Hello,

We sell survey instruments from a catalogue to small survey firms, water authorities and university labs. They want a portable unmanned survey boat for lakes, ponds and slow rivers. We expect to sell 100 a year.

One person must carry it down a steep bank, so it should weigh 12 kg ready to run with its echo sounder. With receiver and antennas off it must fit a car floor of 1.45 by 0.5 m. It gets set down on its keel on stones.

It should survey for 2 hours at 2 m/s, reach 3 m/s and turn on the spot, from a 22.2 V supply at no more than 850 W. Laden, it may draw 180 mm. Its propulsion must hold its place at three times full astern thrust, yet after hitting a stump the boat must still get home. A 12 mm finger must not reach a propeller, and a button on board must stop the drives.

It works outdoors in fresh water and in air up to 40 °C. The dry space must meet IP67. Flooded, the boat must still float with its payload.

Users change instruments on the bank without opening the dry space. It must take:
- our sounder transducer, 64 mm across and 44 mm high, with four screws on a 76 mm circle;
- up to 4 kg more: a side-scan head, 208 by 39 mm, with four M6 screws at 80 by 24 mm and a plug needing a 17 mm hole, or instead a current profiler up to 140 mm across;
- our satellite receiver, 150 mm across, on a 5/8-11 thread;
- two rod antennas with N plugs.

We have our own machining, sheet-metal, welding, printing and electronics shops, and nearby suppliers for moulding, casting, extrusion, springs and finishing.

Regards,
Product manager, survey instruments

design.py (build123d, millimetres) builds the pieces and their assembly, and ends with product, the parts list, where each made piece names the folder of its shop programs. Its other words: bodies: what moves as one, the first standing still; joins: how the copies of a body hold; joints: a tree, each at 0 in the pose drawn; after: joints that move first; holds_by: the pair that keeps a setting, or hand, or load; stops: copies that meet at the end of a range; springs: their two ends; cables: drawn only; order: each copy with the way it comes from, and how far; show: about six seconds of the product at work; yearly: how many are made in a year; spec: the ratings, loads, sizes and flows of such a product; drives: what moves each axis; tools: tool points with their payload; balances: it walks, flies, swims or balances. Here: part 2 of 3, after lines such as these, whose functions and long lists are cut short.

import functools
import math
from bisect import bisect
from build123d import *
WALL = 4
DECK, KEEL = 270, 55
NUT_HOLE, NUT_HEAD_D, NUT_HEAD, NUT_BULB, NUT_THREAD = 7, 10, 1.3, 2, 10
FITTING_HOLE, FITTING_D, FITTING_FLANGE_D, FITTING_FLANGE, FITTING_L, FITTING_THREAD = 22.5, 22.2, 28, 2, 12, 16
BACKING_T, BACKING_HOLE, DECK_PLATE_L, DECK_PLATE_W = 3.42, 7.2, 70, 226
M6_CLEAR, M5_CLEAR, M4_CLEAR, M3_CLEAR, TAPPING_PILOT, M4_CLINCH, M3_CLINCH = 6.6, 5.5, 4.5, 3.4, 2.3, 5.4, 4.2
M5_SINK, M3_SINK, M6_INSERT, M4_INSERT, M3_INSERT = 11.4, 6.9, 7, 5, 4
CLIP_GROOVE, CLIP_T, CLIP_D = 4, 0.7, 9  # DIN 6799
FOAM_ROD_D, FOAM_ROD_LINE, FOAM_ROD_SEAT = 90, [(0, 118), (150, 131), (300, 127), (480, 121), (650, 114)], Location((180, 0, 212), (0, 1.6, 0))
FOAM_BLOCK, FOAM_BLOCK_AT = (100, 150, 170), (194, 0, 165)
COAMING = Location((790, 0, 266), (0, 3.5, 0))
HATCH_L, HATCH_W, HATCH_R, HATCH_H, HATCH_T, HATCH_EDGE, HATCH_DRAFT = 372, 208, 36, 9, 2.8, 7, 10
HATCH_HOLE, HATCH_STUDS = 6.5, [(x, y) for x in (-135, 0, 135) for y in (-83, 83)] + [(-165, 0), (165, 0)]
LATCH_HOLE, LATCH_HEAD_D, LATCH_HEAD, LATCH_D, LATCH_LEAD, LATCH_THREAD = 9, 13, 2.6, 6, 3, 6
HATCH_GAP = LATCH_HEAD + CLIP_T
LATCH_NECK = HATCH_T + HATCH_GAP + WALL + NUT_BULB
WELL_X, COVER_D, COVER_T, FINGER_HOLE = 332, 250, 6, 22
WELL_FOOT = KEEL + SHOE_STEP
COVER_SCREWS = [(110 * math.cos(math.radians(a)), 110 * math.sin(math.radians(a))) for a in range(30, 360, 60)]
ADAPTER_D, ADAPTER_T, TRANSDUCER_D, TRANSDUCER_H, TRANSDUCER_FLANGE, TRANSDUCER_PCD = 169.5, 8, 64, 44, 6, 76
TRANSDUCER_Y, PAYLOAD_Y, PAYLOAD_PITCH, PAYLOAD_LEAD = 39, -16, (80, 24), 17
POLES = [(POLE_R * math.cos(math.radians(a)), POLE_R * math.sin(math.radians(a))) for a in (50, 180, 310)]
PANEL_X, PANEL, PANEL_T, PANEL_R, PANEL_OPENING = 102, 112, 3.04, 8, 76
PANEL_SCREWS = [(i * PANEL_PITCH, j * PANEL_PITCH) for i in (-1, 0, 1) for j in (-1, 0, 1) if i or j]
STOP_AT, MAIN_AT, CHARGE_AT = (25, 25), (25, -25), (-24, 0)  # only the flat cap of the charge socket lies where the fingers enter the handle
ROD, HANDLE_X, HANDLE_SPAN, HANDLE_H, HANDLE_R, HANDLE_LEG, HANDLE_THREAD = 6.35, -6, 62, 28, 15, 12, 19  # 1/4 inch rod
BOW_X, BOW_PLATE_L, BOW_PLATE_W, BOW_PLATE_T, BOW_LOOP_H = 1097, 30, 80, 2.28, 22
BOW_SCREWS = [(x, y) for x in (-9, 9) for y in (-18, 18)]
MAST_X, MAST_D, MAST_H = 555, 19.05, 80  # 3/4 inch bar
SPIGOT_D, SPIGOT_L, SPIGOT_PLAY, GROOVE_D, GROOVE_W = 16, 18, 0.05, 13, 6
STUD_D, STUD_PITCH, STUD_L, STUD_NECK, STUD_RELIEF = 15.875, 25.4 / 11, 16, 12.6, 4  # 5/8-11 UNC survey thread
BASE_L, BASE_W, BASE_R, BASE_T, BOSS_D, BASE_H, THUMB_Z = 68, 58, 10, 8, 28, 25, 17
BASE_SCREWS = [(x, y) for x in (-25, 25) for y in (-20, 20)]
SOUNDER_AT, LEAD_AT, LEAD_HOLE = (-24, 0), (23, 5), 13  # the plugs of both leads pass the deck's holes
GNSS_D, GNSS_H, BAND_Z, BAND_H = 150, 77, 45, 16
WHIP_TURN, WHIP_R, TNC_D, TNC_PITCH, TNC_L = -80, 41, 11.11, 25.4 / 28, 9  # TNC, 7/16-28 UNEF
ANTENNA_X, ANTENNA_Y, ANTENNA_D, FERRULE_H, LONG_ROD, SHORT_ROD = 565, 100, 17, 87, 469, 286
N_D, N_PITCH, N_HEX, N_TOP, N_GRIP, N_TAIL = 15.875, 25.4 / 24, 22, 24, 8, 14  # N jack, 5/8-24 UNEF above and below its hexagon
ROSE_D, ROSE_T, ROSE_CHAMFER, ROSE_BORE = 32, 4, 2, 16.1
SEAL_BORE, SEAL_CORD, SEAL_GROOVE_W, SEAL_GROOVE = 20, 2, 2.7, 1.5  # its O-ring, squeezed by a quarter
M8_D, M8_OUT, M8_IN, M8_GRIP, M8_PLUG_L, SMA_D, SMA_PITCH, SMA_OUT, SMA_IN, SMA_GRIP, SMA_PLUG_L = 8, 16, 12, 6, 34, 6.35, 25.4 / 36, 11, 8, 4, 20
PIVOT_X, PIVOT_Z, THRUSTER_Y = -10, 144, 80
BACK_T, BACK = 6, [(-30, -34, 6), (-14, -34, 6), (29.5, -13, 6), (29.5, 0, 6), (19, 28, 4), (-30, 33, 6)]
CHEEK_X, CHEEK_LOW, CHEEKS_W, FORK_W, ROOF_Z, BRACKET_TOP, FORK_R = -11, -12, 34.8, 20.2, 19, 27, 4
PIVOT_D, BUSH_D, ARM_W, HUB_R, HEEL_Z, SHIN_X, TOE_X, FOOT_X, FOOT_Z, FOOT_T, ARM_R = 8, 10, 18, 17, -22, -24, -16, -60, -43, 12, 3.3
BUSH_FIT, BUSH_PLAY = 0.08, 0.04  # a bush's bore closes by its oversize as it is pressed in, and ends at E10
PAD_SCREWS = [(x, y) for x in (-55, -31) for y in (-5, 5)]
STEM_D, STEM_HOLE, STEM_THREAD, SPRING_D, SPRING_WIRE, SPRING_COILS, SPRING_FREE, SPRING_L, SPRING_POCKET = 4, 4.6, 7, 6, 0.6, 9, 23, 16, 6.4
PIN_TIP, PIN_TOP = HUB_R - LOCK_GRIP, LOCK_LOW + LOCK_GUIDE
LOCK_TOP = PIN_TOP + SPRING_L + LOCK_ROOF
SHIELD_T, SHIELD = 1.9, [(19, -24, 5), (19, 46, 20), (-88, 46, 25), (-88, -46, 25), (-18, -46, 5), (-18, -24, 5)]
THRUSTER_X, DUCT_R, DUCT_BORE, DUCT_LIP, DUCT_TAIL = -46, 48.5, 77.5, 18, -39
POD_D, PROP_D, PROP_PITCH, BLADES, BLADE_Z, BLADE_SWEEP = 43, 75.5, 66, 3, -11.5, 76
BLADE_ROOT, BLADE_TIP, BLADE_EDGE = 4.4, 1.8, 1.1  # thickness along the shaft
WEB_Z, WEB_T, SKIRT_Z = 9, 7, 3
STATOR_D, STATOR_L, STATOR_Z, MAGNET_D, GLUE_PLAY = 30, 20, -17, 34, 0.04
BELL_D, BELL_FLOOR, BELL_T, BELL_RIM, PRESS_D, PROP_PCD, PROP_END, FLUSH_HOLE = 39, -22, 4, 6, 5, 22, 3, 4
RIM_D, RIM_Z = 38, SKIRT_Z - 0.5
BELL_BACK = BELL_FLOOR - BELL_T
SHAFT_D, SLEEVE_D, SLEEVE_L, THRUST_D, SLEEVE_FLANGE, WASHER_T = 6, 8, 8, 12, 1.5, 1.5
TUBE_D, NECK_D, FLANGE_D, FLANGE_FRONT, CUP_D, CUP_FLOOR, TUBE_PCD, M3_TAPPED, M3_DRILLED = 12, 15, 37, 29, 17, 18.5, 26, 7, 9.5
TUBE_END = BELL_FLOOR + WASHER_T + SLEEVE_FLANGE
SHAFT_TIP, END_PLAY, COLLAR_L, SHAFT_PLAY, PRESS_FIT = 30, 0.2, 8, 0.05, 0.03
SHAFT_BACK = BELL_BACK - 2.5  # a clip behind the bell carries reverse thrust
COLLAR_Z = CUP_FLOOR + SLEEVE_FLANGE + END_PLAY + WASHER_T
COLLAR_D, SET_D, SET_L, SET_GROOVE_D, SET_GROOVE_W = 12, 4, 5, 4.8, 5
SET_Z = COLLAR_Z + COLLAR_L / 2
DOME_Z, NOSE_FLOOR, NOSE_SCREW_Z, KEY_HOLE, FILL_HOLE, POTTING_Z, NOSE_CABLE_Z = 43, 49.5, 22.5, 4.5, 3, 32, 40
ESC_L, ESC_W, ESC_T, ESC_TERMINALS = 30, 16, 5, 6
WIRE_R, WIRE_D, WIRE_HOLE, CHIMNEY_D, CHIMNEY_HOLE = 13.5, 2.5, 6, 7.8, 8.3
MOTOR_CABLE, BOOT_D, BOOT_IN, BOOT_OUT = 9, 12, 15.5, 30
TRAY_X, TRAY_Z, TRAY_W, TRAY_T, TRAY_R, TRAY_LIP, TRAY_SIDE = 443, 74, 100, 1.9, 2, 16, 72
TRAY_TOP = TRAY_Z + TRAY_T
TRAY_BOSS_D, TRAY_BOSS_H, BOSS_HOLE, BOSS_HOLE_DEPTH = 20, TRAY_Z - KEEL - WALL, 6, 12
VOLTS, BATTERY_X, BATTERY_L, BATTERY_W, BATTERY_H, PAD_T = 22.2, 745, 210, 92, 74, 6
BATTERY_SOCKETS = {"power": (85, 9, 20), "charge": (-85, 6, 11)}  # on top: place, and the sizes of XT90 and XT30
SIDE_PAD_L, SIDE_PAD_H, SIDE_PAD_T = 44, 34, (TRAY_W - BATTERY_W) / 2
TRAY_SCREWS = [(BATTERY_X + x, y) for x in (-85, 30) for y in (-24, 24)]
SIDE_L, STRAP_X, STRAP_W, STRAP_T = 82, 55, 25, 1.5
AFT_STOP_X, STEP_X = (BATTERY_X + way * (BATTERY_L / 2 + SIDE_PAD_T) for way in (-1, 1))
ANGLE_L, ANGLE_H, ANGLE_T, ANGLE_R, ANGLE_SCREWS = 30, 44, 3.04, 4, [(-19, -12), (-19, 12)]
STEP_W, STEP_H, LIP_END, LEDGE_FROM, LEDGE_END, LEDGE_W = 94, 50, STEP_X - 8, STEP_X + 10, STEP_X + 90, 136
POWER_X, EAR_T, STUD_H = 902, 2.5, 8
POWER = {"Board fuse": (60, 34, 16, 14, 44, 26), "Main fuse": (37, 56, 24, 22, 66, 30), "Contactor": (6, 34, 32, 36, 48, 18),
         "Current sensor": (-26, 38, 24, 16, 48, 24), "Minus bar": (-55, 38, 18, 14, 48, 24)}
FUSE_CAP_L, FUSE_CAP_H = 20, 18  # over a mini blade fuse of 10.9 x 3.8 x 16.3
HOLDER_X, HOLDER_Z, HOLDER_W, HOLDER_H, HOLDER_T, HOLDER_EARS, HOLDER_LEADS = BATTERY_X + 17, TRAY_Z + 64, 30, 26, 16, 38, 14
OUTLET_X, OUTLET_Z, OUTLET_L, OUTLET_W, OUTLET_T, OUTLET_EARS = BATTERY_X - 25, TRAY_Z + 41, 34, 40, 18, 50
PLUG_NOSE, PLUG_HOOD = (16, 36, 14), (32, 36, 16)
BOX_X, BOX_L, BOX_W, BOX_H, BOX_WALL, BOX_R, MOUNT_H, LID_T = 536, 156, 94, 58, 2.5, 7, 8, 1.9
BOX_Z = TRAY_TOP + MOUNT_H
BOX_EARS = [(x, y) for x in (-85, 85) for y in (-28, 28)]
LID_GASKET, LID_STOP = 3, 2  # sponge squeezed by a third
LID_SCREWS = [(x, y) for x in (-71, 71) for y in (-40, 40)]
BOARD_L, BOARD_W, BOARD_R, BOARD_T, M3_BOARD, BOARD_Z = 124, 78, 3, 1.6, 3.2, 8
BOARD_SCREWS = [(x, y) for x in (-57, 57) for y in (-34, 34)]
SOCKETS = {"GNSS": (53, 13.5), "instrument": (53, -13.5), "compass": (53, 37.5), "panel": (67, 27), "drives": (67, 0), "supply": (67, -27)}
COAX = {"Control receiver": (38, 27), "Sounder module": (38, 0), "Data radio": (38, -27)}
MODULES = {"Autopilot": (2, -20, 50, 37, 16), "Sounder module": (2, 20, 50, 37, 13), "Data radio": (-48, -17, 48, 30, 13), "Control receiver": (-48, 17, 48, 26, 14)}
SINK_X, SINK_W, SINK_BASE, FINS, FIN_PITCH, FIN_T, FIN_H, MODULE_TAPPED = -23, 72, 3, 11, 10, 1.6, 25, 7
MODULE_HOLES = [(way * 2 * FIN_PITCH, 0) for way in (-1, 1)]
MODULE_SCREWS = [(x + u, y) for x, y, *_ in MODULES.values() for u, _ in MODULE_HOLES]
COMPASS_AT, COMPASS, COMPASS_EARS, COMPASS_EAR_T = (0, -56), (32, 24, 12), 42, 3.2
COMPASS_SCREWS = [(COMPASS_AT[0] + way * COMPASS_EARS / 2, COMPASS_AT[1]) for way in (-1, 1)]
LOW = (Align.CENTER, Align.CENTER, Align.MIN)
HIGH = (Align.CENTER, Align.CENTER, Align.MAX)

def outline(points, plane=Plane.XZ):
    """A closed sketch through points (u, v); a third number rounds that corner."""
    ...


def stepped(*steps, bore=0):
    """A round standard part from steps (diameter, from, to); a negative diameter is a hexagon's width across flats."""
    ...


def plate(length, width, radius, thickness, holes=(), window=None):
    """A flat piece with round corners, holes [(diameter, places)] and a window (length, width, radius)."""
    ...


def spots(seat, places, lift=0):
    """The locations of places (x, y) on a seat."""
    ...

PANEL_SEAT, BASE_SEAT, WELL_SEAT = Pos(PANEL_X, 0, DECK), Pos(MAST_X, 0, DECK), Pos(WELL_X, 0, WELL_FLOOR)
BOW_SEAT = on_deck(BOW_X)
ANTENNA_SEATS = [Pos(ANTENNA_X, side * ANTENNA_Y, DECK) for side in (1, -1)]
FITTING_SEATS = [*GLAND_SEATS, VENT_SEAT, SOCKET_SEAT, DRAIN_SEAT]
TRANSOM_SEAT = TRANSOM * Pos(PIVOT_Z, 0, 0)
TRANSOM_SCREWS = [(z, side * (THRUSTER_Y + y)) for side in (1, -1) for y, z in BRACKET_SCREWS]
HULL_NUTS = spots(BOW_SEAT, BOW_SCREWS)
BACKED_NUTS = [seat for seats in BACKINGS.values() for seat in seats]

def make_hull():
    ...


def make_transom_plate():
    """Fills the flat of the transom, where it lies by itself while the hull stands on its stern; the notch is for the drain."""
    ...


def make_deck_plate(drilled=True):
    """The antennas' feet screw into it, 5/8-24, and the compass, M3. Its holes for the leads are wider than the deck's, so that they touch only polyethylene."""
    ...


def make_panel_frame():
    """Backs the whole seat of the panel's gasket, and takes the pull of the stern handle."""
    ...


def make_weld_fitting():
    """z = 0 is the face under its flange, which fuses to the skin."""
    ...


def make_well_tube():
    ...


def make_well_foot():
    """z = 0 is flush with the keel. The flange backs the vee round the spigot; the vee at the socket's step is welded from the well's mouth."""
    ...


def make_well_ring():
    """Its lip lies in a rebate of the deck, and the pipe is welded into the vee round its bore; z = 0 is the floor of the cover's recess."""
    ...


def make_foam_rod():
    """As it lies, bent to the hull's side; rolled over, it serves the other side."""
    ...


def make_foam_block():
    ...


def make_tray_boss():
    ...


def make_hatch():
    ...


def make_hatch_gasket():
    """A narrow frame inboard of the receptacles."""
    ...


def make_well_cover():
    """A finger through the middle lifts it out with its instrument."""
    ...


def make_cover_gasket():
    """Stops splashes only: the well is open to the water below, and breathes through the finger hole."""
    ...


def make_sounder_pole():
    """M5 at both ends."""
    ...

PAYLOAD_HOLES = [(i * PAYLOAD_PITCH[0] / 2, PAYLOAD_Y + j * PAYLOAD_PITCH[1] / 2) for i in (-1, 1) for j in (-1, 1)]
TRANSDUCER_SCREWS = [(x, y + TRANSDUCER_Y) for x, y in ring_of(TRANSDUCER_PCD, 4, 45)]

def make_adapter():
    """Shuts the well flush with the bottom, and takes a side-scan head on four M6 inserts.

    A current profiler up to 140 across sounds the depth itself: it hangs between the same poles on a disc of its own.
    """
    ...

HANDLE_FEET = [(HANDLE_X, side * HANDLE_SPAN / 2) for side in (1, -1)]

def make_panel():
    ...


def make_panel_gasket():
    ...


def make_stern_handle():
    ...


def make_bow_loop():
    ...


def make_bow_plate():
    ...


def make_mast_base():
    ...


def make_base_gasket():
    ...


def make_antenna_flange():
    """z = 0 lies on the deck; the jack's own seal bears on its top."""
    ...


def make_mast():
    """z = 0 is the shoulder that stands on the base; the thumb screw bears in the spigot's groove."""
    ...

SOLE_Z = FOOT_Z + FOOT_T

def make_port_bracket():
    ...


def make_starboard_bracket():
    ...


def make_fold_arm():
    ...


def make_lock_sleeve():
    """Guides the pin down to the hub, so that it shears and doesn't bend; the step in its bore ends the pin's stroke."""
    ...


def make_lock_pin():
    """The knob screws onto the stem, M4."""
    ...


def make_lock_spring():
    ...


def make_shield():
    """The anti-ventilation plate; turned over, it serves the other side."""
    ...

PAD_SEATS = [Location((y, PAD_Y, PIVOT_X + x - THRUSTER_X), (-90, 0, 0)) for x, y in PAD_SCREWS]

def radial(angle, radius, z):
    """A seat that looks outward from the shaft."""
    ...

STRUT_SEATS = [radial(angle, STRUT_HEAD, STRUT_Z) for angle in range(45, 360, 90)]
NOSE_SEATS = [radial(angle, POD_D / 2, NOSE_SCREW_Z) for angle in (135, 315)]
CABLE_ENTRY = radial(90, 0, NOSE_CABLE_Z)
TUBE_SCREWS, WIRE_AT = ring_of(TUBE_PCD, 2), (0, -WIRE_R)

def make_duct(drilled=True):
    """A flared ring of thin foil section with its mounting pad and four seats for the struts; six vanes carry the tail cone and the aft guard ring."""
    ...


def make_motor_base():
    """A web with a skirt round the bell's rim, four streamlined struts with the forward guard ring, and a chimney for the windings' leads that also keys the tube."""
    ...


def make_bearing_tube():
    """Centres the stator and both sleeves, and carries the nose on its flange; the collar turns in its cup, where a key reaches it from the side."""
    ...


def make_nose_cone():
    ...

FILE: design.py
def blade(hand):
    """A true helix from edge to edge, thickest at the root and at mid-chord, its tip rounded off toward both edges."""
    sections = []
    for u in (-1, -0.85, -0.6, -0.3, 0, 0.3, 0.6, 0.85, 1):
        angle, z = hand * u * BLADE_SWEEP / 2, BLADE_Z + u * PROP_PITCH * BLADE_SWEEP / 720
        root, tip = ((BLADE_EDGE + (t - BLADE_EDGE) * (1 - u * u)) / 2 for t in (BLADE_ROOT, BLADE_TIP))
        inner, outer = POD_D / 2 - 1, PROP_D / 2 - 5 * u ** 4
        sections.append(outline([(inner, z - root), (outer, z - tip), (outer, z + tip), (inner, z + root)], Plane.XZ.rotated((0, 0, angle))).wire())
    return Solid.make_loft(sections)


def propeller(hand):
    """Three blades on a hub that slips over the bell; its eye keeps the shaft's clip in the groove."""
    pod, bore, eye, one = POD_D / 2, BELL_D / 2 + 0.15, CLIP_D / 2 + 0.5, blade(hand)
    with BuildPart() as prop:
        revolve(outline([(eye, BELL_BACK - PROP_END), (pod, BELL_BACK - PROP_END, 1), (pod, SKIRT_Z - 1), (bore + 0.5, SKIRT_Z - 1), (bore, SKIRT_Z - 1.5), (bore, BELL_BACK), (eye, BELL_BACK)]))
        with PolarLocations(0, BLADES):
            add(one)
        with Locations(*PROP_SEATS):
            CounterSinkHole(M3_CLEAR / 2, M3_SINK / 2, PROP_END, counter_sink_angle=90)
        with PolarLocations(PROP_PCD / 2, 2, 90):
            Hole(FLUSH_HOLE / 2)
    return prop.part


PROP_SEATS = [Location((side * PROP_PCD / 2, 0, BELL_BACK - PROP_END), (180, 0, 0)) for side in (1, -1)]


def make_right_propeller():
    return propeller(1)


def make_left_propeller():
    return propeller(-1)


def make_rotor_bell():
    r, rim, seat = BELL_D / 2, RIM_D / 2, MAGNET_D / 2
    with BuildPart() as bell:
        revolve(outline([(PRESS_D / 2, BELL_BACK), (r - 0.5, BELL_BACK), (r, BELL_BACK + 0.5), (r, RIM_Z - 0.5), (rim, RIM_Z), (rim, BELL_RIM), (seat + 0.4, BELL_RIM), (seat, BELL_RIM - 0.4),
                         (seat, STATOR_Z), (seat - 1, STATOR_Z), (seat - 1, BELL_FLOOR), (PRESS_D / 2, BELL_FLOOR)]))
        with PolarLocations(PROP_PCD / 2, 2):
            Hole(1.5)  # M3
        with PolarLocations(PROP_PCD / 2, 2, 90):
            Hole(FLUSH_HOLE / 2)
    return bell.part


def make_shaft():
    """The bell is pressed up to the shoulder, and the clip goes in behind it; the groove keeps the burr of the collar's screw out of the sleeves."""
    r, press, root, groove = (SHAFT_D - SHAFT_PLAY) / 2, (PRESS_D + PRESS_FIT) / 2, CLIP_GROOVE / 2, BELL_BACK - CLIP_T - 0.05
    neck, low, high = SET_GROOVE_D / 2, SET_Z - SET_GROOVE_W / 2, SET_Z + SET_GROOVE_W / 2
    with BuildPart() as shaft:
        revolve(outline([(0, SHAFT_BACK), (press - 0.3, SHAFT_BACK), (press, SHAFT_BACK + 0.5), (press, groove), (root, groove), (root, BELL_BACK), (press, BELL_BACK),
                         (press, BELL_FLOOR), (r, BELL_FLOOR), (r, low), (neck, low), (neck, high), (r, high), (r, SHAFT_TIP - 0.5), (r - 0.5, SHAFT_TIP), (0, SHAFT_TIP)]))
    return shaft.part


# ================================================================ tray and control box
POWER_EARS = [(POWER_X + way * ears / 2, y) for y, _, _, _, ears, _ in POWER.values() for way in (-1, 1)]
SIDE_EARS = [ear for way in (-1, 1) for ear in ((HOLDER_X + way * HOLDER_EARS / 2, HOLDER_Z), (OUTLET_X, OUTLET_Z + way * OUTLET_EARS / 2))]
BOX_MOUNTS = [(BOX_X + x, y) for x, y in BOX_EARS]
M4_NUTS = BOX_MOUNTS + [(AFT_STOP_X + x, y) for x, y in ANGLE_SCREWS]
TRAY_HOLES = [(M5_CLEAR, TRAY_SCREWS), (M4_CLINCH, M4_NUTS)]


def make_tray():
    """A channel whose two tall sides hold the battery between them; its floor steps up in front of the battery to a ledge."""
    inner, outer, bend = TRAY_W / 2, TRAY_W / 2 + TRAY_T, TRAY_R + TRAY_T
    aft, fore = (BATTERY_X - TRAY_X + side * SIDE_L / 2 for side in (-1, 1))
    lips, step, ledge, end = (x - TRAY_X for x in (LIP_END, STEP_X, LEDGE_FROM, LEDGE_END))
    with BuildPart() as tray:
        extrude(outline([(-outer, TRAY_SIDE), (-outer, 0, bend), (outer, 0, bend), (outer, TRAY_SIDE), (inner, TRAY_SIDE),
                         (inner, TRAY_T, TRAY_R), (-inner, TRAY_T, TRAY_R), (-inner, TRAY_SIDE)], Plane.YZ), lips, dir=(1, 0, 0))
        extrude(outline([(0, 0), (lips, 0), (lips, TRAY_LIP, 3), (fore, TRAY_LIP, 3), (fore, TRAY_SIDE, 5), (aft, TRAY_SIDE, 5), (aft, TRAY_LIP, 3), (0, TRAY_LIP, 3)]),
                TRAY_W, both=True, mode=Mode.INTERSECT)
        extrude(outline([(lips, 0), (step + TRAY_T, 0, bend), (step + TRAY_T, STEP_H - TRAY_T, TRAY_R), (ledge + 10, STEP_H - TRAY_T), (ledge + 10, STEP_H),
                         (step, STEP_H, bend), (step, TRAY_T, TRAY_R), (lips, TRAY_T)]), STEP_W / 2, both=True)
        with BuildSketch(Plane.XY.offset(STEP_H)), Locations(((ledge + end) / 2, 0)):
            RectangleRounded(end - ledge, LEDGE_W, 5)
        extrude(amount=-TRAY_T)
        for d, places in [*TRAY_HOLES, (M3_CLINCH, POWER_EARS)]:
            with Locations(*[(x - TRAY_X, y) for x, y in places]):
                Hole(d / 2)
        with Locations(*[Location((x - TRAY_X, 0, z - TRAY_Z), (90, 0, 0)) for x, z in SIDE_EARS]):
            Hole(M3_CLINCH / 2)
    return tray.part


def make_battery_stop():
    """An angle whose foot lies aft under the control box; the origin is the heel of its padded face."""
    with BuildPart() as stop:
        extrude(outline([(-ANGLE_L, 0), (0, 0, ANGLE_R + ANGLE_T), (0, ANGLE_H), (-ANGLE_T, ANGLE_H), (-ANGLE_T, ANGLE_T, ANGLE_R), (-ANGLE_L, ANGLE_T)]), SIDE_PAD_L / 2, both=True)
        with Locations(*ANGLE_SCREWS):
            Hole(M4_CLEAR / 2)
    return stop.part


def make_battery_pad():
    return plate(BATTERY_L, BATTERY_W, 6, PAD_T, [(12, [(x - BATTERY_X, y) for x, y in TRAY_SCREWS])])


def make_side_pad():
    return plate(SIDE_PAD_L, SIDE_PAD_H, 3, SIDE_PAD_T)


def box_rim():
    """The box's wall with its four corner posts, from above."""
    with BuildSketch() as rim:
        RectangleRounded(BOX_L, BOX_W, BOX_R)
        Rectangle(BOX_L - 2 * BOX_WALL, 2 * LID_SCREWS[-1][1] - 12, mode=Mode.SUBTRACT)
        Rectangle(2 * LID_SCREWS[-1][0] - 12, BOX_W - 2 * BOX_WALL, mode=Mode.SUBTRACT)
        fillet(rim.face().inner_wires()[0].vertices(), 2)
    return rim.sketch


def make_control_box():
    with BuildPart() as box:
        add(plate(BOX_L, BOX_W, BOX_R, BOX_WALL))
        add(plate(2 * BOX_EARS[-1][0] + 14, 2 * BOX_EARS[-1][1] + 14, BOX_R, BOX_WALL, [(M4_CLEAR, BOX_EARS)]))
        extrude(box_rim(), BOX_H)
        with Locations(*BOARD_SCREWS):
            Cylinder(4, BOARD_Z, align=LOW)
        with Locations(*LID_SCREWS):
            Cylinder(3.5, BOX_H + LID_STOP, align=LOW)
        with Locations(*[(x, y, BOARD_Z) for x, y in BOARD_SCREWS], *[(x, y, BOX_H + LID_STOP) for x, y in LID_SCREWS]):
            Hole(M3_INSERT / 2, 6)
    return box.part


def make_lid_gasket():
    with BuildPart() as gasket:
        extrude(box_rim(), LID_GASKET)
        with Locations(*LID_SCREWS):
            Hole(3.8)
    return gasket.part


def make_box_lid():
    return plate(BOX_L, BOX_W, BOX_R, LID_T, [(M3_CLEAR + 0.4, LID_SCREWS + MODULE_SCREWS), (M8_D + 0.3, SOCKETS.values()), (SMA_D + 0.25, COAX.values())])


def make_board():
    return plate(BOARD_L, BOARD_W, BOARD_R, BOARD_T, [(M3_BOARD, BOARD_SCREWS)])


def sink_section():
    """A stock comb profile; its channels run across the boat."""
    half = ((FINS - 1) * FIN_PITCH + FIN_T) / 2
    corners = [(-half + k * FIN_PITCH + u, z) for k in range(FINS) for u, z in ((0, SINK_BASE), (0, SINK_BASE + FIN_H), (FIN_T, SINK_BASE + FIN_H), (FIN_T, SINK_BASE))]
    return [(-half, 0), *corners[1:-1], (half, 0)]


def make_heat_sink():
    with BuildPart() as sink:
        extrude(outline(sink_section()), SINK_W / 2, both=True)
        with Locations(*[(x - SINK_X, y) for x, y in MODULE_SCREWS]):
            Hole(M3_CLEAR / 2)
    return sink.part


# ================================================================ bought parts
def screw(head_d, head_h, d, length, key, head="button"):
    """A socket screw; z = 0 is under the head, or the top of a countersunk one."""
    r, rim = d / 2, head_d / 2
    crown = {"button": [(r, 0), (rim, 0), (rim, 0.15 * head_h), (0.9 * rim, 0.45 * head_h), (0.68 * rim, 0.8 * head_h), (0.42 * rim, head_h), (0, head_h)],
             "cap": [(r, 0), (rim, 0), (rim, 0.9 * head_h), (0.9 * rim, head_h), (0, head_h)],
             "countersunk": [(r, -head_h), (rim, 0), (0, 0)]}[head]
    with BuildPart() as part:
        revolve(outline([(0, -length), (0.76 * r, -length), (r, 0.24 * r - length), *crown]))
        with BuildSketch(Plane.XY.offset(crown[-1][1])):
            RegularPolygon(key / 2, 6, major_radius=False)
        extrude(amount=-0.55 * head_h, mode=Mode.SUBTRACT)
    return part.part


def tapping_screw(length):
    with BuildPart() as part:
        revolve(outline([(0, -length), (0.3, -length), (1.45, 2.3 - length), (1.45, 0), (2.75, 0), (2.75, 1.4), (1.8, 2.4), (0, 2.4)]))
        with Locations((0, 0, 2.4)), PolarLocations(0, 2, 0, 180):
            Box(3, 0.7, 1.4, align=HIGH, mode=Mode.SUBTRACT)
    return part.part


def tapped(part, d, depth, top=0):
    """A bought part with a blind hole down from top."""
    with BuildPart() as drilled:
        add(part)
        with Locations((0, 0, top)):
            Hole(d / 2, depth)
    return drilled.part


def make_rivet_nut(grip):
    """As set: the bulb lies behind the wall, and the thread begins behind the bulb."""
    start = grip + NUT_BULB
    body = stepped((NUT_HEAD_D, 0, NUT_HEAD), (NUT_HOLE, -start - NUT_THREAD - 1.2, 0), (9, -start, -grip))
    return tapped(tapped(body, 5.6, NUT_HEAD + start, NUT_HEAD), 5, NUT_THREAD, -start)


def make_receptacle():
    """Set like a rivet nut."""
    start, length = WALL + NUT_BULB, LATCH_THREAD + 2
    body = stepped((LATCH_HEAD_D, 0, LATCH_HEAD), (LATCH_HOLE, -start - length - 1.2, 0), (LATCH_HOLE + 2, -start, -WALL))
    return tapped(tapped(body, HATCH_HOLE, LATCH_HEAD + start, LATCH_HEAD), LATCH_D, length, -start)


def make_hatch_stud():
    """Its clip rides on the long neck, so that each stud comes free by itself and stays in the lid."""
    with BuildPart() as stud:
        add(stepped((12, 0, 1.8), (CLIP_GROOVE, -LATCH_NECK, 0), (LATCH_D, -LATCH_NECK - LATCH_THREAD, -LATCH_NECK)))
        chamfer(stud.faces().sort_by(Axis.Z)[-1].edges(), 1)
        with Locations((0, 0, 1.8)):
            Box(9, 2.2, 1.2, align=HIGH, mode=Mode.SUBTRACT)
    return stud.part


def make_clip():
    with BuildPart() as clip:
        add(stepped((CLIP_D, 0, CLIP_T), bore=CLIP_GROOVE))
        extrude(outline([(0, -1.7), (1.2, -1.7), (CLIP_D / 2, -2.4), (CLIP_D / 2, 2.4), (1.2, 1.7), (0, 1.7)], Plane.XY), CLIP_T, both=True, mode=Mode.SUBTRACT)
    return clip.part


WHIP_SEAT = Rot(0, 0, WHIP_TURN) * Pos(WHIP_R, 0, 0)


def make_gnss():
    r = GNSS_D / 2 - 2
    with BuildPart() as gnss:
        with BuildSketch(Plane.XZ):
            with BuildLine():
                Line((0, 0), (r - 26, 0))
                Spline((r - 26, 0), (r - 13, 10), (r - 5, BAND_Z - 8), tangents=((1, 0), (0.15, 1)))
                Polyline((r - 5, BAND_Z - 8), (r, BAND_Z - 5), (r, GNSS_H - 11))
                RadiusArc((r, GNSS_H - 11), (r - 6, GNSS_H - 4), -7)
                Spline((r - 6, GNSS_H - 4), (0, GNSS_H), tangents=((-1, 0.1), (-1, 0)))
                Line((0, GNSS_H), (0, 0))
            make_face()
        revolve()
        Cylinder(STUD_D / 2, STUD_L + 2, align=LOW, mode=Mode.SUBTRACT)
        with Locations(LEAD_AT):
            Cylinder(4.5, 14, align=HIGH)
        with Locations(WHIP_SEAT):
            Cylinder(TNC_D / 2, TNC_L, align=HIGH)
    return gnss.part


def make_gnss_bumper():
    r = GNSS_D / 2
    with BuildPart() as bumper:
        revolve(outline([(r - 2, BAND_Z), (r, BAND_Z, 1.5), (r, BAND_Z + BAND_H, 1.5), (r - 2, BAND_Z + BAND_H)]))
    return bumper.part


def make_whip():
    """The receiver's own UHF antenna on its elbow; the origin is its socket."""
    with BuildPart() as whip:
        add(tapped(stepped((15, -12, -2), (12, -20, -12)), TNC_D, TNC_L - 2, -2))
        with Locations(Location((-6, 0, -20), (0, 90, 0))):
            Cylinder(6.5, 48, align=LOW)
        with Locations((42, 0, 0)):
            add(stepped((15, -28, 20), (12, 20, 40)))
        with Locations((42, 0, 40)):
            Cone(6, 4, 120, align=LOW)
    return whip.part


def antenna_rod(length):
    r = ANTENNA_D / 2
    with BuildPart() as rod:
        revolve(outline([(0, 0), (r, 0), (r, length - 14), (r + 0.5, length - 14), (r + 0.5, length, 3), (0, length)]))
    return rod.part


def make_ferrule():
    """A rod antenna's metal end, with the coupling nut of its N plug."""
    with BuildPart() as ferrule:
        add(stepped((19, N_TOP - N_GRIP, 34), (15, 34, 42), (ANTENNA_D, 42, FERRULE_H)))
        Cylinder(N_D / 2, N_TOP, align=LOW, mode=Mode.SUBTRACT)
    return ferrule.part


def plug(d, grip, *steps):
    """A cable plug whose coupling nut takes so much of the socket's thread; z = 0 is its mouth."""
    with BuildPart() as part:
        add(stepped(*steps))
        Cylinder(d / 2, grip, align=LOW, mode=Mode.SUBTRACT)
    return part.part


def make_transducer():
    top = ADAPTER_T + TRANSDUCER_FLANGE
    with BuildPart() as transducer:
        add(stepped((TRANSDUCER_D, 0, ADAPTER_T), (TRANSDUCER_PCD + 10, ADAPTER_T, top), (TRANSDUCER_D - 4, top, TRANSDUCER_H)))
        with PolarLocations(TRANSDUCER_PCD / 2, 4, 45):
            Hole(1.6)
    return transducer.part


def make_stator():
    """Nine teeth, wound and coated."""
    with BuildPart() as stator:
        add(stepped((STATOR_D, STATOR_Z, STATOR_Z + STATOR_L), bore=TUBE_D))
        with PolarLocations(STATOR_D / 2, 9, 20):
            Box(3, 1.8, 4 * STATOR_L, mode=Mode.SUBTRACT)
        with Locations((0, 0, STATOR_Z + STATOR_L / 2)), PolarLocations(11, 9):
            Box(5.6, 5.4, STATOR_L + 6)
    return stator.part


def make_collar():
    with BuildPart() as collar:
        add(stepped((COLLAR_D, 0, COLLAR_L), bore=SHAFT_D))
        with Locations(Location((0, 0, COLLAR_L / 2), (0, 90, 0))):
            Cylinder(SET_D / 2, COLLAR_D, align=LOW, mode=Mode.SUBTRACT)
    return collar.part


def make_sleeve():
    """z = 0 is under the flange, whose three grooves let the water across the thrust face."""
    with BuildPart() as sleeve:
        add(stepped((THRUST_D, 0, SLEEVE_FLANGE), (SLEEVE_D + PRESS_FIT, -SLEEVE_L, 0), bore=SHAFT_D))
        with Locations((0, 0, SLEEVE_FLANGE)), PolarLocations(THRUST_D / 3, 3):
            Box(THRUST_D / 2, 1, 0.6, align=HIGH, mode=Mode.SUBTRACT)
    return sleeve.part


def make_esc():
    """The board, and on its back the capacitor and the cable's terminals."""
    with BuildPart() as esc:
        with Locations((0, 0, NOSE_FLOOR)):
            Box(ESC_W, ESC_L, ESC_T, align=HIGH)
        with Locations((0, 0, NOSE_FLOOR - ESC_T)):
            Box(ESC_W, 2 * ESC_TERMINALS, MOTOR_CABLE, align=HIGH)
    return esc.part


def make_potting():
    """Injected through the nose's fill hole, with the nose down."""
    with BuildPart() as potting:
        add(stepped((FLANGE_D, POTTING_Z, NOSE_FLOOR)))
        add(make_esc(), mode=Mode.SUBTRACT)
        for d, start in ((MOTOR_CABLE + 0.2, 0), (BOOT_D - 0.1, BOOT_IN)):
            with Locations(CABLE_ENTRY * Pos(0, 0, start)):
                Cylinder(d / 2, POD_D, align=LOW, mode=Mode.SUBTRACT)
        with Locations((*WIRE_AT, NOSE_FLOOR - ESC_T)):
            Cylinder(WIRE_HOLE / 2, POD_D, align=HIGH, mode=Mode.SUBTRACT)
    return potting.part


def block(length, width, height, ears=0, studs=0, ear_t=EAR_T):
    """A boxed unit, with two ears so far apart, and on top two booted studs so far apart."""
    with BuildPart() as unit:
        add(plate(length, width, 2, height))
        if ears:
            add(plate(ears + 8, 10, 3, ear_t, [(M3_CLEAR, [(-ears / 2, 0), (ears / 2, 0)])]))
        if studs:
            with Locations((0, 0, height)), GridLocations(studs, 0, 2, 1):
                Cylinder(0.3 * min(width, 22), STUD_H, align=LOW)
    return unit.part


def make_module(name):
    """Two M3 holes in its base."""
    with BuildPart() as module:
        add(block(*MODULES[name][2:]))
        with Locations(*MODULE_HOLES):
            Cylinder(1.5, MODULE_TAPPED, align=LOW, mode=Mode.SUBTRACT)
    return module.part


def make_board_fuse():
    """Its leads enter on both sides of the cap."""
    _, length, width, height, ears, _ = POWER["Board fuse"]
    with BuildPart() as holder:
        add(block(length, width, height, ears))
        with Locations((0, 0, height)):
            Box(FUSE_CAP_L, width - 2, FUSE_CAP_H, align=LOW)
    return holder.part


def make_thruster_fuse():
    """It lies flat on the tray's side, with its cap toward Y."""
    with BuildPart() as holder:
        add(block(HOLDER_W, HOLDER_H, HOLDER_T, HOLDER_EARS))
        with Locations((0, (HOLDER_H + FUSE_CAP_H) / 2, HOLDER_T / 2)):
            Box(FUSE_CAP_L, FUSE_CAP_H, HOLDER_T - 2)
    return holder.part


THRUSTER_MOUTH = Location((0, OUTLET_L / 2, OUTLET_T / 2), (-90, 0, 0))


def make_thruster_socket():
    with BuildPart() as socket:
        add(block(OUTLET_W, OUTLET_L, OUTLET_T, OUTLET_EARS))
        with Locations(THRUSTER_MOUTH):
            Box(*PLUG_NOSE[1:], PLUG_NOSE[0], align=HIGH, mode=Mode.SUBTRACT)
    return socket.part


def make_thruster_plug():
    """z = 0 is the mouth of its socket."""
    with BuildPart() as part:
        for (length, width, thickness), way, grip in ((PLUG_NOSE, -1, 0.06), (PLUG_HOOD, 1, 0)):
            with BuildSketch():
                RectangleRounded(width + grip, thickness + grip, 3)
            extrude(amount=way * length)
    return part.part


PLUG_IN, PLUG_OUT = 8, 16


def with_sockets(part, *sockets):
    """A unit with sockets (seat, length, width) for flat plugs."""
    with BuildPart() as unit:
        add(part)
        for seat, length, width in sockets:
            with Locations(seat):
                Box(length, width, PLUG_IN, align=HIGH, mode=Mode.SUBTRACT)
    return unit.part


def flat_plug(length, width):
    """z = 0 is the mouth of its socket."""
    with BuildPart() as part:
        with BuildSketch(Plane.XY.offset(-PLUG_IN)):
            RectangleRounded(length + 0.06, width + 0.06, 1)
        extrude(amount=PLUG_IN + PLUG_OUT)
    return part.part


def make_strap():
    """Hook-and-loop webbing round the tray and the battery."""
    low, high, top = TRAY_W / 2 + TRAY_T, BATTERY_W / 2, TRAY_T + PAD_T + BATTERY_H
    with BuildPart() as strap:
        with BuildSketch(Plane.YZ) as band:
            inside = outline([(-low, 0, TRAY_R + TRAY_T), (low, 0, TRAY_R + TRAY_T), (low, TRAY_LIP), (high, top), (-high, top), (-low, TRAY_LIP)], Plane.XY)
            add(inside)
            offset(amount=STRAP_T)
            add(inside, mode=Mode.SUBTRACT)
        extrude(amount=STRAP_W / 2, both=True)
    return strap.part


# ================================================================ places
PANEL_TOP = PANEL_SEAT * Pos(0, 0, NUT_HEAD + PANEL_T)
PANEL_FITTINGS = spots(PANEL_TOP, (STOP_AT, CHARGE_AT, MAIN_AT))
BASE = BASE_SEAT * Pos(0, 0, NUT_HEAD)
GNSS = BASE * Pos(0, 0, BASE_H + MAST_H)

COVER = WELL_SEAT * Pos(0, 0, NUT_HEAD)
WELL_MOUTH = Pos(WELL_X, 0, KEEL)
TRANSDUCER = WELL_MOUTH * Pos(0, TRANSDUCER_Y, 0)
JACKS = [seat * Pos(0, 0, ROSE_T) for seat in ANTENNA_SEATS]
BOX = Pos(BOX_X, 0, BOX_Z)
LID = BOX * Pos(0, 0, BOX_H + LID_STOP)
FLIP = Rot(180, 0, 0)
PIVOTS = [Pos(PIVOT_X, side * THRUSTER_Y, PIVOT_Z) for side in (1, -1)]
SHIELDS = [PIVOTS[0] * Pos(0, 0, FOOT_Z - SHIELD_T), PIVOTS[1] * Pos(0, 0, FOOT_Z) * FLIP]
THRUSTERS = [Location(Plane((THRUSTER_X, side * THRUSTER_Y, DUCT_R), x_dir=(0, 1, 0), z_dir=(1, 0, 0))) for side in (1, -1)]
MOTORS = [thruster * Rot(0, 0, side * 45) for thruster, side in zip(THRUSTERS, (1, -1))]
COLLAR = Rot(0, 0, 45) * Pos(0, 0, COLLAR_Z)
LEDGE = Pos(0, 0, TRAY_Z + STEP_H)
POWER_SEATS = {name: LEDGE * Pos(POWER_X, unit[0], 0) for name, unit in POWER.items()}


def on_side(side, x, z):
    """A seat outside the tray's side, with its Y aft."""
    return Location((x, side * (TRAY_W / 2 + TRAY_T), z), (-side * 90, 0, 0)) * Rot(0, 0, 90)


OUTLETS, HOLDERS = [on_side(side, OUTLET_X, OUTLET_Z) for side in (1, -1)], [on_side(side, HOLDER_X, HOLDER_Z) * Rot(0, 0, side * 90) for side in (1, -1)]
MODULE_SEATS = {name: LID * Pos(*unit[:2], 0) * FLIP for name, unit in MODULES.items()}
UNIT_SCREWS = [*spots(LEDGE, POWER_EARS), *[on_side(side, x, z) for side in (1, -1) for x, z in SIDE_EARS]]
PAD_Z = TRAY_TOP + ANGLE_H - 1 - SIDE_PAD_H / 2
SIDE_PADS = [on_side(side, BATTERY_X, PAD_Z) * Location((0, 0, -TRAY_T - SIDE_PAD_T), (0, 0, 90)) for side in (1, -1)]
END_PADS = [Location((x, 0, PAD_Z), (0, 90, 90)) for x in (AFT_STOP_X, STEP_X - SIDE_PAD_T)]
BATTERY = Pos(BATTERY_X, 0, TRAY_TOP + PAD_T)
BATTERY_MOUTHS = {name: (Pos(x, 0, BATTERY_H), length, width) for name, (x, length, width) in BATTERY_SOCKETS.items()}
BACKED = Pos(0, 0, -WALL - BACKING_T)
COMPASS_SEAT = BASE_SEAT * BACKED * Pos(*COMPASS_AT, 0) * FLIP
HATCH = COAMING * Pos(0, 0, HATCH_GAP)
GLANDS, (VENT, SOCKET, DRAIN) = ([seat * Pos(0, 0, FITTING_FLANGE) for seat in seats] for seats in (FITTING_SEATS[:2], FITTING_SEATS[2:]))
PANEL_NUTS = [seat * Pos(0, 0, -PANEL_T) * FLIP for seat in PANEL_FITTINGS]
POLE_SCREWS = [*spots(COVER, POLES, COVER_T), *[seat * FLIP for seat in spots(WELL_MOUTH, POLES)]]

if __name__ == "__main__":
    rivet_nut, long_rivet_nut, receptacle, hatch_stud = make_rivet_nut(WALL), make_rivet_nut(WALL + BACKING_T), make_receptacle(), make_hatch_stud()
    m5_screw = {length: screw(9.5, 2.75, 5, length, 3) for length in (12, 16, 20, 25)}
    m5_countersunk = {length: screw(11.2, 3.1, 5, length, 3, "countersunk") for length in (16, 20)}
    m4_screw, m4_cap = {length: screw(7.6, 2.2, 4, length, 2.5) for length in (6, 8)}, screw(7, 4, 4, 20, 3, "cap")
    m3_screw = {length: screw(5.7, 1.65, 3, length, 2) for length in (6, 10, 12)}
    m3_countersunk = {length: screw(6.7, 1.86, 3, length, 2, "countersunk") for length in (6, 8)}
    tapping, clip = tapping_screw(13), make_clip()
    m16_nut, m12_nut, m6_nut = stepped((-20, 0, 4), bore=16), stepped((-15, 0, 4), bore=12), stepped((-10, 0, 5.2), (9.4, 5.2, 7), bore=6)
    m5_insert, m4_insert, m3_insert = stepped((BOSS_HOLE, -10, 0), bore=5), stepped((M4_INSERT, -8, 0), bore=4), stepped((M3_INSERT, -5, 0), bore=3)
    m4_clinch, m3_clinch = stepped((M4_CLINCH, -0.9, 0), (7.9, 0, 2), bore=4), stepped((M3_CLINCH, -0.9, 0), (6.3, 0, 1.5), bore=3)
    gland = stepped((16, -8, 0), (-19, 0, 3.5), (15.2, 3.5, 5.5), (-18.5, 5.5, 16), (18, 16, 21), (14, 21, 25), bore=MOTOR_CABLE)
    m8_socket, m8_nut = stepped((M8_D, 0, M8_OUT), (-10, -4, 0), (7, -M8_IN, -4)), stepped((-10, 0, 3), bore=M8_D)
    sma_socket, sma_nut = stepped((SMA_D, 0, SMA_OUT), (-8, -2, 0), (4, -SMA_IN, -2)), stepped((-8, 0, 2), bore=SMA_D)
    m8_plug, sma_plug = plug(M8_D, M8_GRIP, (10.5, 0, 10), (9.5, 10, 26), (6, 26, M8_PLUG_L)), plug(SMA_D, SMA_GRIP, (-8, 0, 8), (5, 8, SMA_PLUG_L))
    mount = tapped(stepped((10, 0, MOUNT_H), (4, -6, 0)), 4, 4, MOUNT_H)
    m6_insert, foam_rod = stepped((M6_INSERT, -ADAPTER_T, 0), bore=6), make_foam_rod()
    antenna_flange, antenna_seal = make_antenna_flange(), Torus((SEAL_BORE + SEAL_CORD) / 2, SEAL_CORD / 2)
    weld_fitting, tray_boss, pole, strap, side_pad = make_weld_fitting(), make_tray_boss(), make_sounder_pole(), make_strap(), make_side_pad()
    antenna_foot, ferrule = stepped((N_D, -N_TAIL, 0), (-N_HEX, 0, 5), (14, 5, 12), (N_D, 12, N_TOP)), make_ferrule()
    thruster_fuse, thruster_socket, thruster_plug = make_thruster_fuse(), make_thruster_socket(), make_thruster_plug()
    arm, shield, duct, motor_base, tube, nose = make_fold_arm(), make_shield(), make_duct(), make_motor_base(), make_bearing_tube(), make_nose_cone()
    bell, shaft, stator, collar, esc, potting = make_rotor_bell(), make_shaft(), make_stator(), make_collar(), make_esc(), make_potting()
    magnets, boot = stepped((MAGNET_D - GLUE_PLAY, STATOR_Z, STATOR_Z + STATOR_L), bore=STATOR_D + 1), stepped((BOOT_D - 0.1, BOOT_IN, BOOT_OUT), bore=MOTOR_CABLE)
    sleeve, thrust_washer = make_sleeve(), stepped((THRUST_D, 0, WASHER_T), bore=SHAFT_D + 0.1)
    bush, set_screw = stepped((15, 0, 1), (BUSH_D + BUSH_FIT, -7, 0), bore=PIVOT_D + BUSH_PLAY + BUSH_FIT), tapped(stepped((SET_D, 0.5 - SET_L, 0), (3.1, -SET_L, 0.5 - SET_L)), 2, 2)
    pivot_bolt = tapped(stepped((13, 0, 5.5), (PIVOT_D - 0.03, -35, 0), (6, -46, -35)), 4, 3.3, 5.5)
    pivot_washer, sealing_nut = stepped((12, 0, 1.6), bore=6.4), stepped((-10, 0, 5.2), bore=6)
    lock_sleeve, lock_pin, lock_spring, knob = make_lock_sleeve(), make_lock_pin(), make_lock_spring(), plug(STEM_D, STEM_THREAD + 1, (10, 0, 5), (16, 5, 10))

    assembly = Compound(children=[
        Location() * make_hull(),  # Hull-1
        TRANSOM_SEAT * BACKED * make_transom_plate(),  # Transom plate-1
        BASE_SEAT * BACKED * make_deck_plate(),  # Deck plate-1
        PANEL_SEAT * BACKED * make_panel_frame(),  # Panel frame-1
        WELL_MOUTH * make_well_foot(),  # Well foot-1
        Pos(WELL_X, 0, WELL_FOOT) * make_well_tube(),  # Well tube-1
        WELL_SEAT * make_well_ring(),  # Well ring-1
        *[Pos(x, y, TRAY_Z) * tray_boss for x, y in TRAY_SCREWS],  # Tray boss
        *[Pos(x, y, TRAY_Z) * m5_insert for x, y in TRAY_SCREWS],  # Boss insert
        *[seat * weld_fitting for seat in FITTING_SEATS],  # Weld fitting
        *[FOAM_ROD_SEAT * Rot(turn, 0, 0) * foam_rod for turn in (0, 180)],  # Buoyancy rod
        Pos(FOAM_BLOCK_AT) * make_foam_block(),  # Buoyancy block-1
        *[seat * rivet_nut for seat in HULL_NUTS + spots(WELL_SEAT, COVER_SCREWS)],  # Rivet nut
        *[seat * long_rivet_nut for seat in BACKED_NUTS],  # Long rivet nut
        *[seat * m5_screw[16] for seat in spots(BOW_SEAT, BOW_SCREWS, NUT_HEAD + BOW_PLATE_T)],  # Hull screw
        *[seat * m5_screw[20] for seat in spots(PANEL_TOP, PANEL_SCREWS)],  # Panel screw
        *[seat * m5_screw[12] for seat in spots(Pos(0, 0, TRAY_TOP), TRAY_SCREWS)],  # Tray screw
        *[seat * m5_screw[20] for seat in spots(TRANSOM_SEAT, TRANSOM_SCREWS, BACK_T)],  # Bracket screw
        *[seat * m5_screw[25] for seat in spots(BASE, BASE_SCREWS, BASE_T)],  # Mast screw
        *[seat * gland for seat in GLANDS],  # Cable gland
        VENT * stepped((16, -10, 0), (-19, 0, 4), (14, 4, 11), (17, 11, 16)),  # Vent-1
        SOCKET * stepped((16, -12, 0), (-19, 0, 3), (14, 3, 8)),  # Instrument socket-1
        DRAIN * stepped((16, -10, 0), (22, 0, 2), (-13, 2, 7)),  # Drain plug-1
        *[seat * receptacle for seat in spots(COAMING, HATCH_STUDS)],  # Hatch receptacle
        COAMING * make_hatch_gasket(),  # Hatch gasket-1
        HATCH * make_hatch(),  # Hatch-1
        *[seat * hatch_stud for seat in spots(HATCH, HATCH_STUDS, HATCH_T)],  # Hatch stud
        *[HATCH * Location((x, y, -CLIP_T), (0, 0, 180 * (x < 0))) * clip for x, y in HATCH_STUDS],  # Stud clip
        WELL_SEAT * make_cover_gasket(),  # Cover gasket-1
        COVER * make_well_cover(),  # Well cover-1
        *[seat * m5_countersunk[20] for seat in spots(COVER, COVER_SCREWS, COVER_T)],  # Cover screw
        *[seat * pole for seat in spots(WELL_MOUTH, POLES, ADAPTER_T)],  # Sounder pole
        *[seat * m5_countersunk[16] for seat in POLE_SCREWS],  # Pole screw
        TRANSDUCER * make_transducer(),  # Transducer-1
        WELL_MOUTH * make_adapter(),  # Transducer adapter-1
        *[seat * tapping for seat in spots(WELL_MOUTH, TRANSDUCER_SCREWS, ADAPTER_T + TRANSDUCER_FLANGE)],  # Adapter screw
        *[seat * m6_insert for seat in spots(WELL_MOUTH, PAYLOAD_HOLES, ADAPTER_T)],  # Payload insert
        PANEL_SEAT * make_panel_gasket(),  # Panel gasket-1
        PANEL_SEAT * Pos(0, 0, NUT_HEAD) * make_panel(),  # Aft panel-1
        PANEL_TOP * Pos(HANDLE_X, 0, 0) * make_stern_handle(),  # Stern handle-1
        *[seat * sealing_nut for seat in spots(PANEL_TOP, HANDLE_FEET)],  # Sealing nut
        *[seat * FLIP * m6_nut for seat in spots(PANEL_TOP, HANDLE_FEET, -PANEL_T)],  # Handle nut
        PANEL_FITTINGS[0] * stepped((16, -30, 0), (22, 0, 3), (25, 3, 8)),  # Stop button-1
        PANEL_FITTINGS[1] * stepped((16, -24, 0), (24, 0, 2.5)),  # Charge socket-1
        PANEL_FITTINGS[2] * stepped((12, -24, 0), (-15, 0, 4), (10, 4, 9), (5, 9, 22)),  # Main switch-1
        *[seat * m16_nut for seat in PANEL_NUTS[:2]],  # Lock nut M16
        PANEL_NUTS[2] * m12_nut,  # Lock nut M12-1
        BOW_SEAT * Pos(0, 0, NUT_HEAD) * make_bow_plate(),  # Bow plate-1
        BOW_SEAT * Pos(0, 0, NUT_HEAD + BOW_PLATE_T) * make_bow_loop(),  # Bow loop-1
        BASE_SEAT * make_base_gasket(),  # Mast gasket-1
        BASE * make_mast_base(),  # Mast base-1
        BASE * Pos(0, 0, BASE_H) * make_mast(),  # Mast-1
        BASE * Location((0, -GROOVE_D / 2, THUMB_Z), (90, 0, 0)) * stepped((5, 0, 16), (9, 16, 22), (16, 22, 30)),  # Thumb screw-1
        BASE * Pos(SOUNDER_AT) * m8_socket,  # Sounder socket-1
        BASE * Pos(*SOUNDER_AT, M8_OUT - M8_GRIP) * plug(M8_D, M8_GRIP, (12, 0, 16), (11, 16, 38), (7, 38, 50)),  # Sounder plug-1
        BASE * Pos(LEAD_AT) * m8_socket,  # GNSS socket-1
        BASE * Pos(*LEAD_AT, M8_OUT - M8_GRIP) * m8_plug,  # GNSS plug-1
        GNSS * make_gnss(),  # GNSS receiver-1
        GNSS * make_gnss_bumper(),  # GNSS bumper-1
        GNSS * WHIP_SEAT * make_whip(),  # Whip antenna-1
        *[seat * antenna_flange for seat in ANTENNA_SEATS],  # Antenna flange
        *[seat * Pos(0, 0, SEAL_GROOVE / 2) * antenna_seal for seat in ANTENNA_SEATS],  # Antenna O-ring
        *[seat * antenna_foot for seat in JACKS],  # Antenna foot
        JACKS[0] * ferrule,  # Short ferrule-1
        JACKS[1] * ferrule,  # Long ferrule-1
        JACKS[0] * Pos(0, 0, FERRULE_H) * antenna_rod(SHORT_ROD),  # Short antenna-1
        JACKS[1] * Pos(0, 0, FERRULE_H) * antenna_rod(LONG_ROD),  # Long antenna-1
        COMPASS_SEAT * block(*COMPASS, COMPASS_EARS, ear_t=COMPASS_EAR_T),  # Compass-1
        *[seat * FLIP * m3_screw[6] for seat in spots(BASE_SEAT * BACKED, COMPASS_SCREWS, -COMPASS_EAR_T)],  # Compass screw
        PIVOTS[0] * make_port_bracket(),  # Port bracket-1
        PIVOTS[1] * make_starboard_bracket(),  # Starboard bracket-1
        *[pivot * arm for pivot in PIVOTS],  # Fold arm
        *[pivot * Rot(side * -90, 0, 0) * Pos(0, 0, ARM_W / 2) * bush for pivot in PIVOTS for side in (1, -1)],  # Pivot bush
        *[pivot * Rot(-90, 0, 0) * Pos(0, 0, CHEEKS_W / 2) * pivot_bolt for pivot in PIVOTS],  # Pivot bolt
        *[pivot * Rot(90, 0, 0) * Pos(0, 0, 35 - CHEEKS_W / 2) * pivot_washer for pivot in PIVOTS],  # Pivot washer
        *[pivot * Rot(90, 0, 0) * Pos(0, 0, 36.6 - CHEEKS_W / 2) * m6_nut for pivot in PIVOTS],  # Pivot nut
        *[pivot * lock_sleeve for pivot in PIVOTS],  # Lock sleeve
        *[pivot * lock_pin for pivot in PIVOTS],  # Lock pin
        *[pivot * Pos(0, 0, PIN_TOP) * lock_spring for pivot in PIVOTS],  # Lock spring
        *[pivot * Pos(0, 0, LOCK_TOP) * knob for pivot in PIVOTS],  # Lock knob
        *[place * shield for place in SHIELDS],  # Ventilation shield
        *[seat * m4_cap for pivot in PIVOTS for seat in spots(pivot, PAD_SCREWS, SOLE_Z)],  # Pad screw
        *[thruster * seat * m4_insert for thruster in THRUSTERS for seat in PAD_SEATS],  # Pad insert
        *[thruster * duct for thruster in THRUSTERS],  # Duct
        *[motor * motor_base for motor in MOTORS],  # Motor base
        *[thruster * seat * tapping for thruster in THRUSTERS for seat in STRUT_SEATS],  # Strut screw
        *[motor * tube for motor in MOTORS],  # Bearing tube
        *[seat * FLIP * m3_screw[12] for motor in MOTORS for seat in spots(motor, TUBE_SCREWS, WEB_Z)],  # Tube screw
        *[motor * nose for motor in MOTORS],  # Nose cone
        *[motor * seat * m3_countersunk[8] for motor in MOTORS for seat in NOSE_SEATS],  # Nose screw
        *[motor * esc for motor in MOTORS],  # Speed controller
        *[motor * potting for motor in MOTORS],  # Potting
        *[motor * CABLE_ENTRY * boot for motor in MOTORS],  # Cable boot
        *[motor * end * sleeve for motor in MOTORS for end in (Pos(0, 0, CUP_FLOOR), Pos(0, 0, TUBE_END) * FLIP)],  # Sleeve bearing
        *[thruster * Pos(0, 0, z) * thrust_washer for thruster in THRUSTERS for z in (COLLAR_Z - WASHER_T, BELL_FLOOR)],  # Thrust washer
        *[motor * stator for motor in MOTORS],  # Motor stator
        *[thruster * magnets for thruster in THRUSTERS],  # Motor magnet ring
        *[thruster * bell for thruster in THRUSTERS],  # Rotor bell
        *[thruster * shaft for thruster in THRUSTERS],  # Rotor shaft
        *[thruster * Pos(0, 0, BELL_BACK - CLIP_T) * clip for thruster in THRUSTERS],  # Shaft clip
        *[motor * COLLAR * collar for motor in MOTORS],  # Shaft collar
        *[motor * COLLAR * radial(0, SET_GROOVE_D / 2 + SET_L, COLLAR_L / 2) * set_screw for motor in MOTORS],  # Collar screw
        THRUSTERS[0] * make_left_propeller(),  # Port propeller-1
        THRUSTERS[1] * make_right_propeller(),  # Starboard propeller-1
        *[thruster * seat * m3_countersunk[6] for thruster in THRUSTERS for seat in PROP_SEATS],  # Propeller screw
        Pos(TRAY_X, 0, TRAY_Z) * make_tray(),  # Tray-1
        *[Pos(x, y, TRAY_Z) * FLIP * m4_clinch for x, y in M4_NUTS],  # Clinch nut M4
        *[seat * Pos(0, 0, -TRAY_T) * FLIP * m3_clinch for seat in UNIT_SCREWS],  # Clinch nut M3
        *[seat * Pos(0, 0, EAR_T) * m3_screw[6] for seat in UNIT_SCREWS],  # Unit screw
        POWER_SEATS["Board fuse"] * make_board_fuse(),  # Board fuse-1
        POWER_SEATS["Main fuse"] * block(*POWER["Main fuse"][1:]),  # Main fuse-1
        POWER_SEATS["Contactor"] * block(*POWER["Contactor"][1:]),  # Contactor-1
        POWER_SEATS["Current sensor"] * block(*POWER["Current sensor"][1:]),  # Current sensor-1
        POWER_SEATS["Minus bar"] * block(*POWER["Minus bar"][1:]),  # Minus bar-1
        *[seat * thruster_fuse for seat in HOLDERS],  # Thruster fuse
        *[seat * thruster_socket for seat in OUTLETS],  # Thruster socket
        *[seat * THRUSTER_MOUTH * thruster_plug for seat in OUTLETS],  # Thruster plug
        Pos(AFT_STOP_X, 0, TRAY_TOP) * make_battery_stop(),  # Battery stop-1
        *[seat * m4_screw[8] for seat in spots(Pos(AFT_STOP_X, 0, TRAY_TOP), ANGLE_SCREWS, ANGLE_T)],  # Stop screw
        Pos(BATTERY_X, 0, TRAY_TOP) * make_battery_pad(),  # Battery pad-1
        *[place * side_pad for place in SIDE_PADS + END_PADS],  # Side pad
        BATTERY * with_sockets(plate(BATTERY_L, BATTERY_W, 5, BATTERY_H), *BATTERY_MOUTHS.values()),  # Battery-1
        BATTERY * BATTERY_MOUTHS["power"][0] * flat_plug(*BATTERY_MOUTHS["power"][1:]),  # Battery plug-1
        BATTERY * BATTERY_MOUTHS["charge"][0] * flat_plug(*BATTERY_MOUTHS["charge"][1:]),  # Charge plug-1
        *[Pos(BATTERY_X + side * STRAP_X, 0, TRAY_Z) * strap for side in (-1, 1)],  # Battery strap
        *[Pos(x, y, TRAY_TOP) * mount for x, y in BOX_MOUNTS],  # Rubber mount
        BOX * make_control_box(),  # Control box-1
        *[seat * m4_screw[6] for seat in spots(BOX, BOX_EARS, BOX_WALL)],  # Mount screw
        *[seat * m3_insert for seat in spots(BOX, BOARD_SCREWS, BOARD_Z) + spots(LID, LID_SCREWS)],  # Box insert
        BOX * Pos(0, 0, BOARD_Z) * make_board(),  # Interface board-1
        *[seat * m3_screw[6] for seat in spots(BOX, BOARD_SCREWS, BOARD_Z + BOARD_T) + spots(LID, LID_SCREWS, LID_T)],  # Box screw
        MODULE_SEATS["Autopilot"] * make_module("Autopilot"),  # Autopilot-1
        MODULE_SEATS["Sounder module"] * make_module("Sounder module"),  # Sounder module-1
        MODULE_SEATS["Data radio"] * make_module("Data radio"),  # Data radio-1
        MODULE_SEATS["Control receiver"] * make_module("Control receiver"),  # Control receiver-1
        LID * Pos(SINK_X, 0, LID_T) * make_heat_sink(),  # Heat sink-1
        *[seat * m3_screw[10] for seat in spots(LID, MODULE_SCREWS, LID_T + SINK_BASE)],  # Module screw
        BOX * Pos(0, 0, BOX_H) * make_lid_gasket(),  # Lid gasket-1
        LID * make_box_lid(),  # Box lid-1
        *[seat * m8_socket for seat in spots(LID, SOCKETS.values())],  # Box socket
        *[seat * m8_nut for seat in spots(LID, SOCKETS.values(), LID_T)],  # Socket nut
        *[seat * m8_plug for seat in spots(LID, SOCKETS.values(), M8_OUT - M8_GRIP)],  # Box plug
        *[seat * sma_socket for seat in spots(LID, COAX.values())],  # Coax socket
        *[seat * sma_nut for seat in spots(LID, COAX.values(), LID_T)],  # Coax nut
        *[seat * sma_plug for seat in spots(LID, COAX.values(), SMA_OUT - SMA_GRIP)],  # Coax plug
    ])


# ================================================================ product
def made(folder, material, finish, **more):
    return {"folder": folder, "material": material, "finish": finish, **more}


def bought(name, finish, material, grams, *threads, **more):
    """A unit that is modelled here; threads are (male, d, pitch, z from, z to) on its own axis."""
    return {"bought": name, "finish": finish, "material": material, "grams": grams, **more,
            **({"threads": [thread(*t) for t in threads]} if threads else {})}


def thread(male, d, pitch, start, end):
    start, end = ([0, 0, z] if isinstance(z, (int, float)) else list(z) for z in (start, end))
    return {"male": male, "d": d, "pitch": pitch, "from": start, "to": end}


def standard(name, finish="stainless steel"):
    return {"bought": name, "finish": finish, "material": "stainless steel 316"}


def locked(name, finish="stainless steel"):
    return standard(f"{name} with thread lock", finish)


def module(name, finish, grams):
    holes = [(False, 3, 0.5, (x, y, 0), (x, y, MODULE_TAPPED)) for x, y in MODULE_HOLES]
    return bought(f"{name}, in an aluminium case with two M3 holes in its base", finish, "aluminium 6061-T6", grams, *holes)


def nut_thread(grip):
    return (False, 5, 0.8, -grip - NUT_BULB, -grip - NUT_BULB - NUT_THREAD)


def copies(name, first, last):
    return [f"{name}-{k}" for k in range(first, last + 1)]


def at(place, *point):
    return list((place * Pos(*point)).position) if point else list(place.position)


def axis(place):
    return list(Plane(place).z_dir)


ORANGE, BLACK, ANODISED, STEEL, RUBBER, SPONGE = "#f47a14 plastic", "black plastic", "#1c1c20 anodised", "stainless steel", "black rubber", "black foam"
MOTOR = "frameless brushless outer-rotor motor kit 3020, 9N12P, magnets N35SH, 22 V 400 W, 0.65 N m, epoxy-coated for flooded use, sensorless"
RIVET_NUT = "closed-end blind rivet nut M5, knurled, flat head with seal"
SHORT_ANTENNA, LONG_ANTENNA = "fibreglass rod antenna 2.4 GHz, 17 x 357, with N plug", "fibreglass rod antenna 900 MHz, 17 x 540, with N plug"
M8_MALE, M8_FEMALE, N_FEMALE = (True, M8_D, 1, 0, M8_OUT), (False, M8_D, 1, 0, M8_GRIP), (False, N_D, N_PITCH, N_TOP - N_GRIP, N_TOP)
RECEIVER = "RTK GNSS receiver 150 x 77, 12 V 4 W, IP67, with rubber bumper"

# The made "foam" is closed-cell EPDM sponge, and in the buoyancy block the rods' lighter polyethylene
PIECES = {
    "Hull": made("hull", "HDPE", ORANGE),
    "Transom plate": made("transom_plate", "aluminium 5052-H32", "aluminium"),
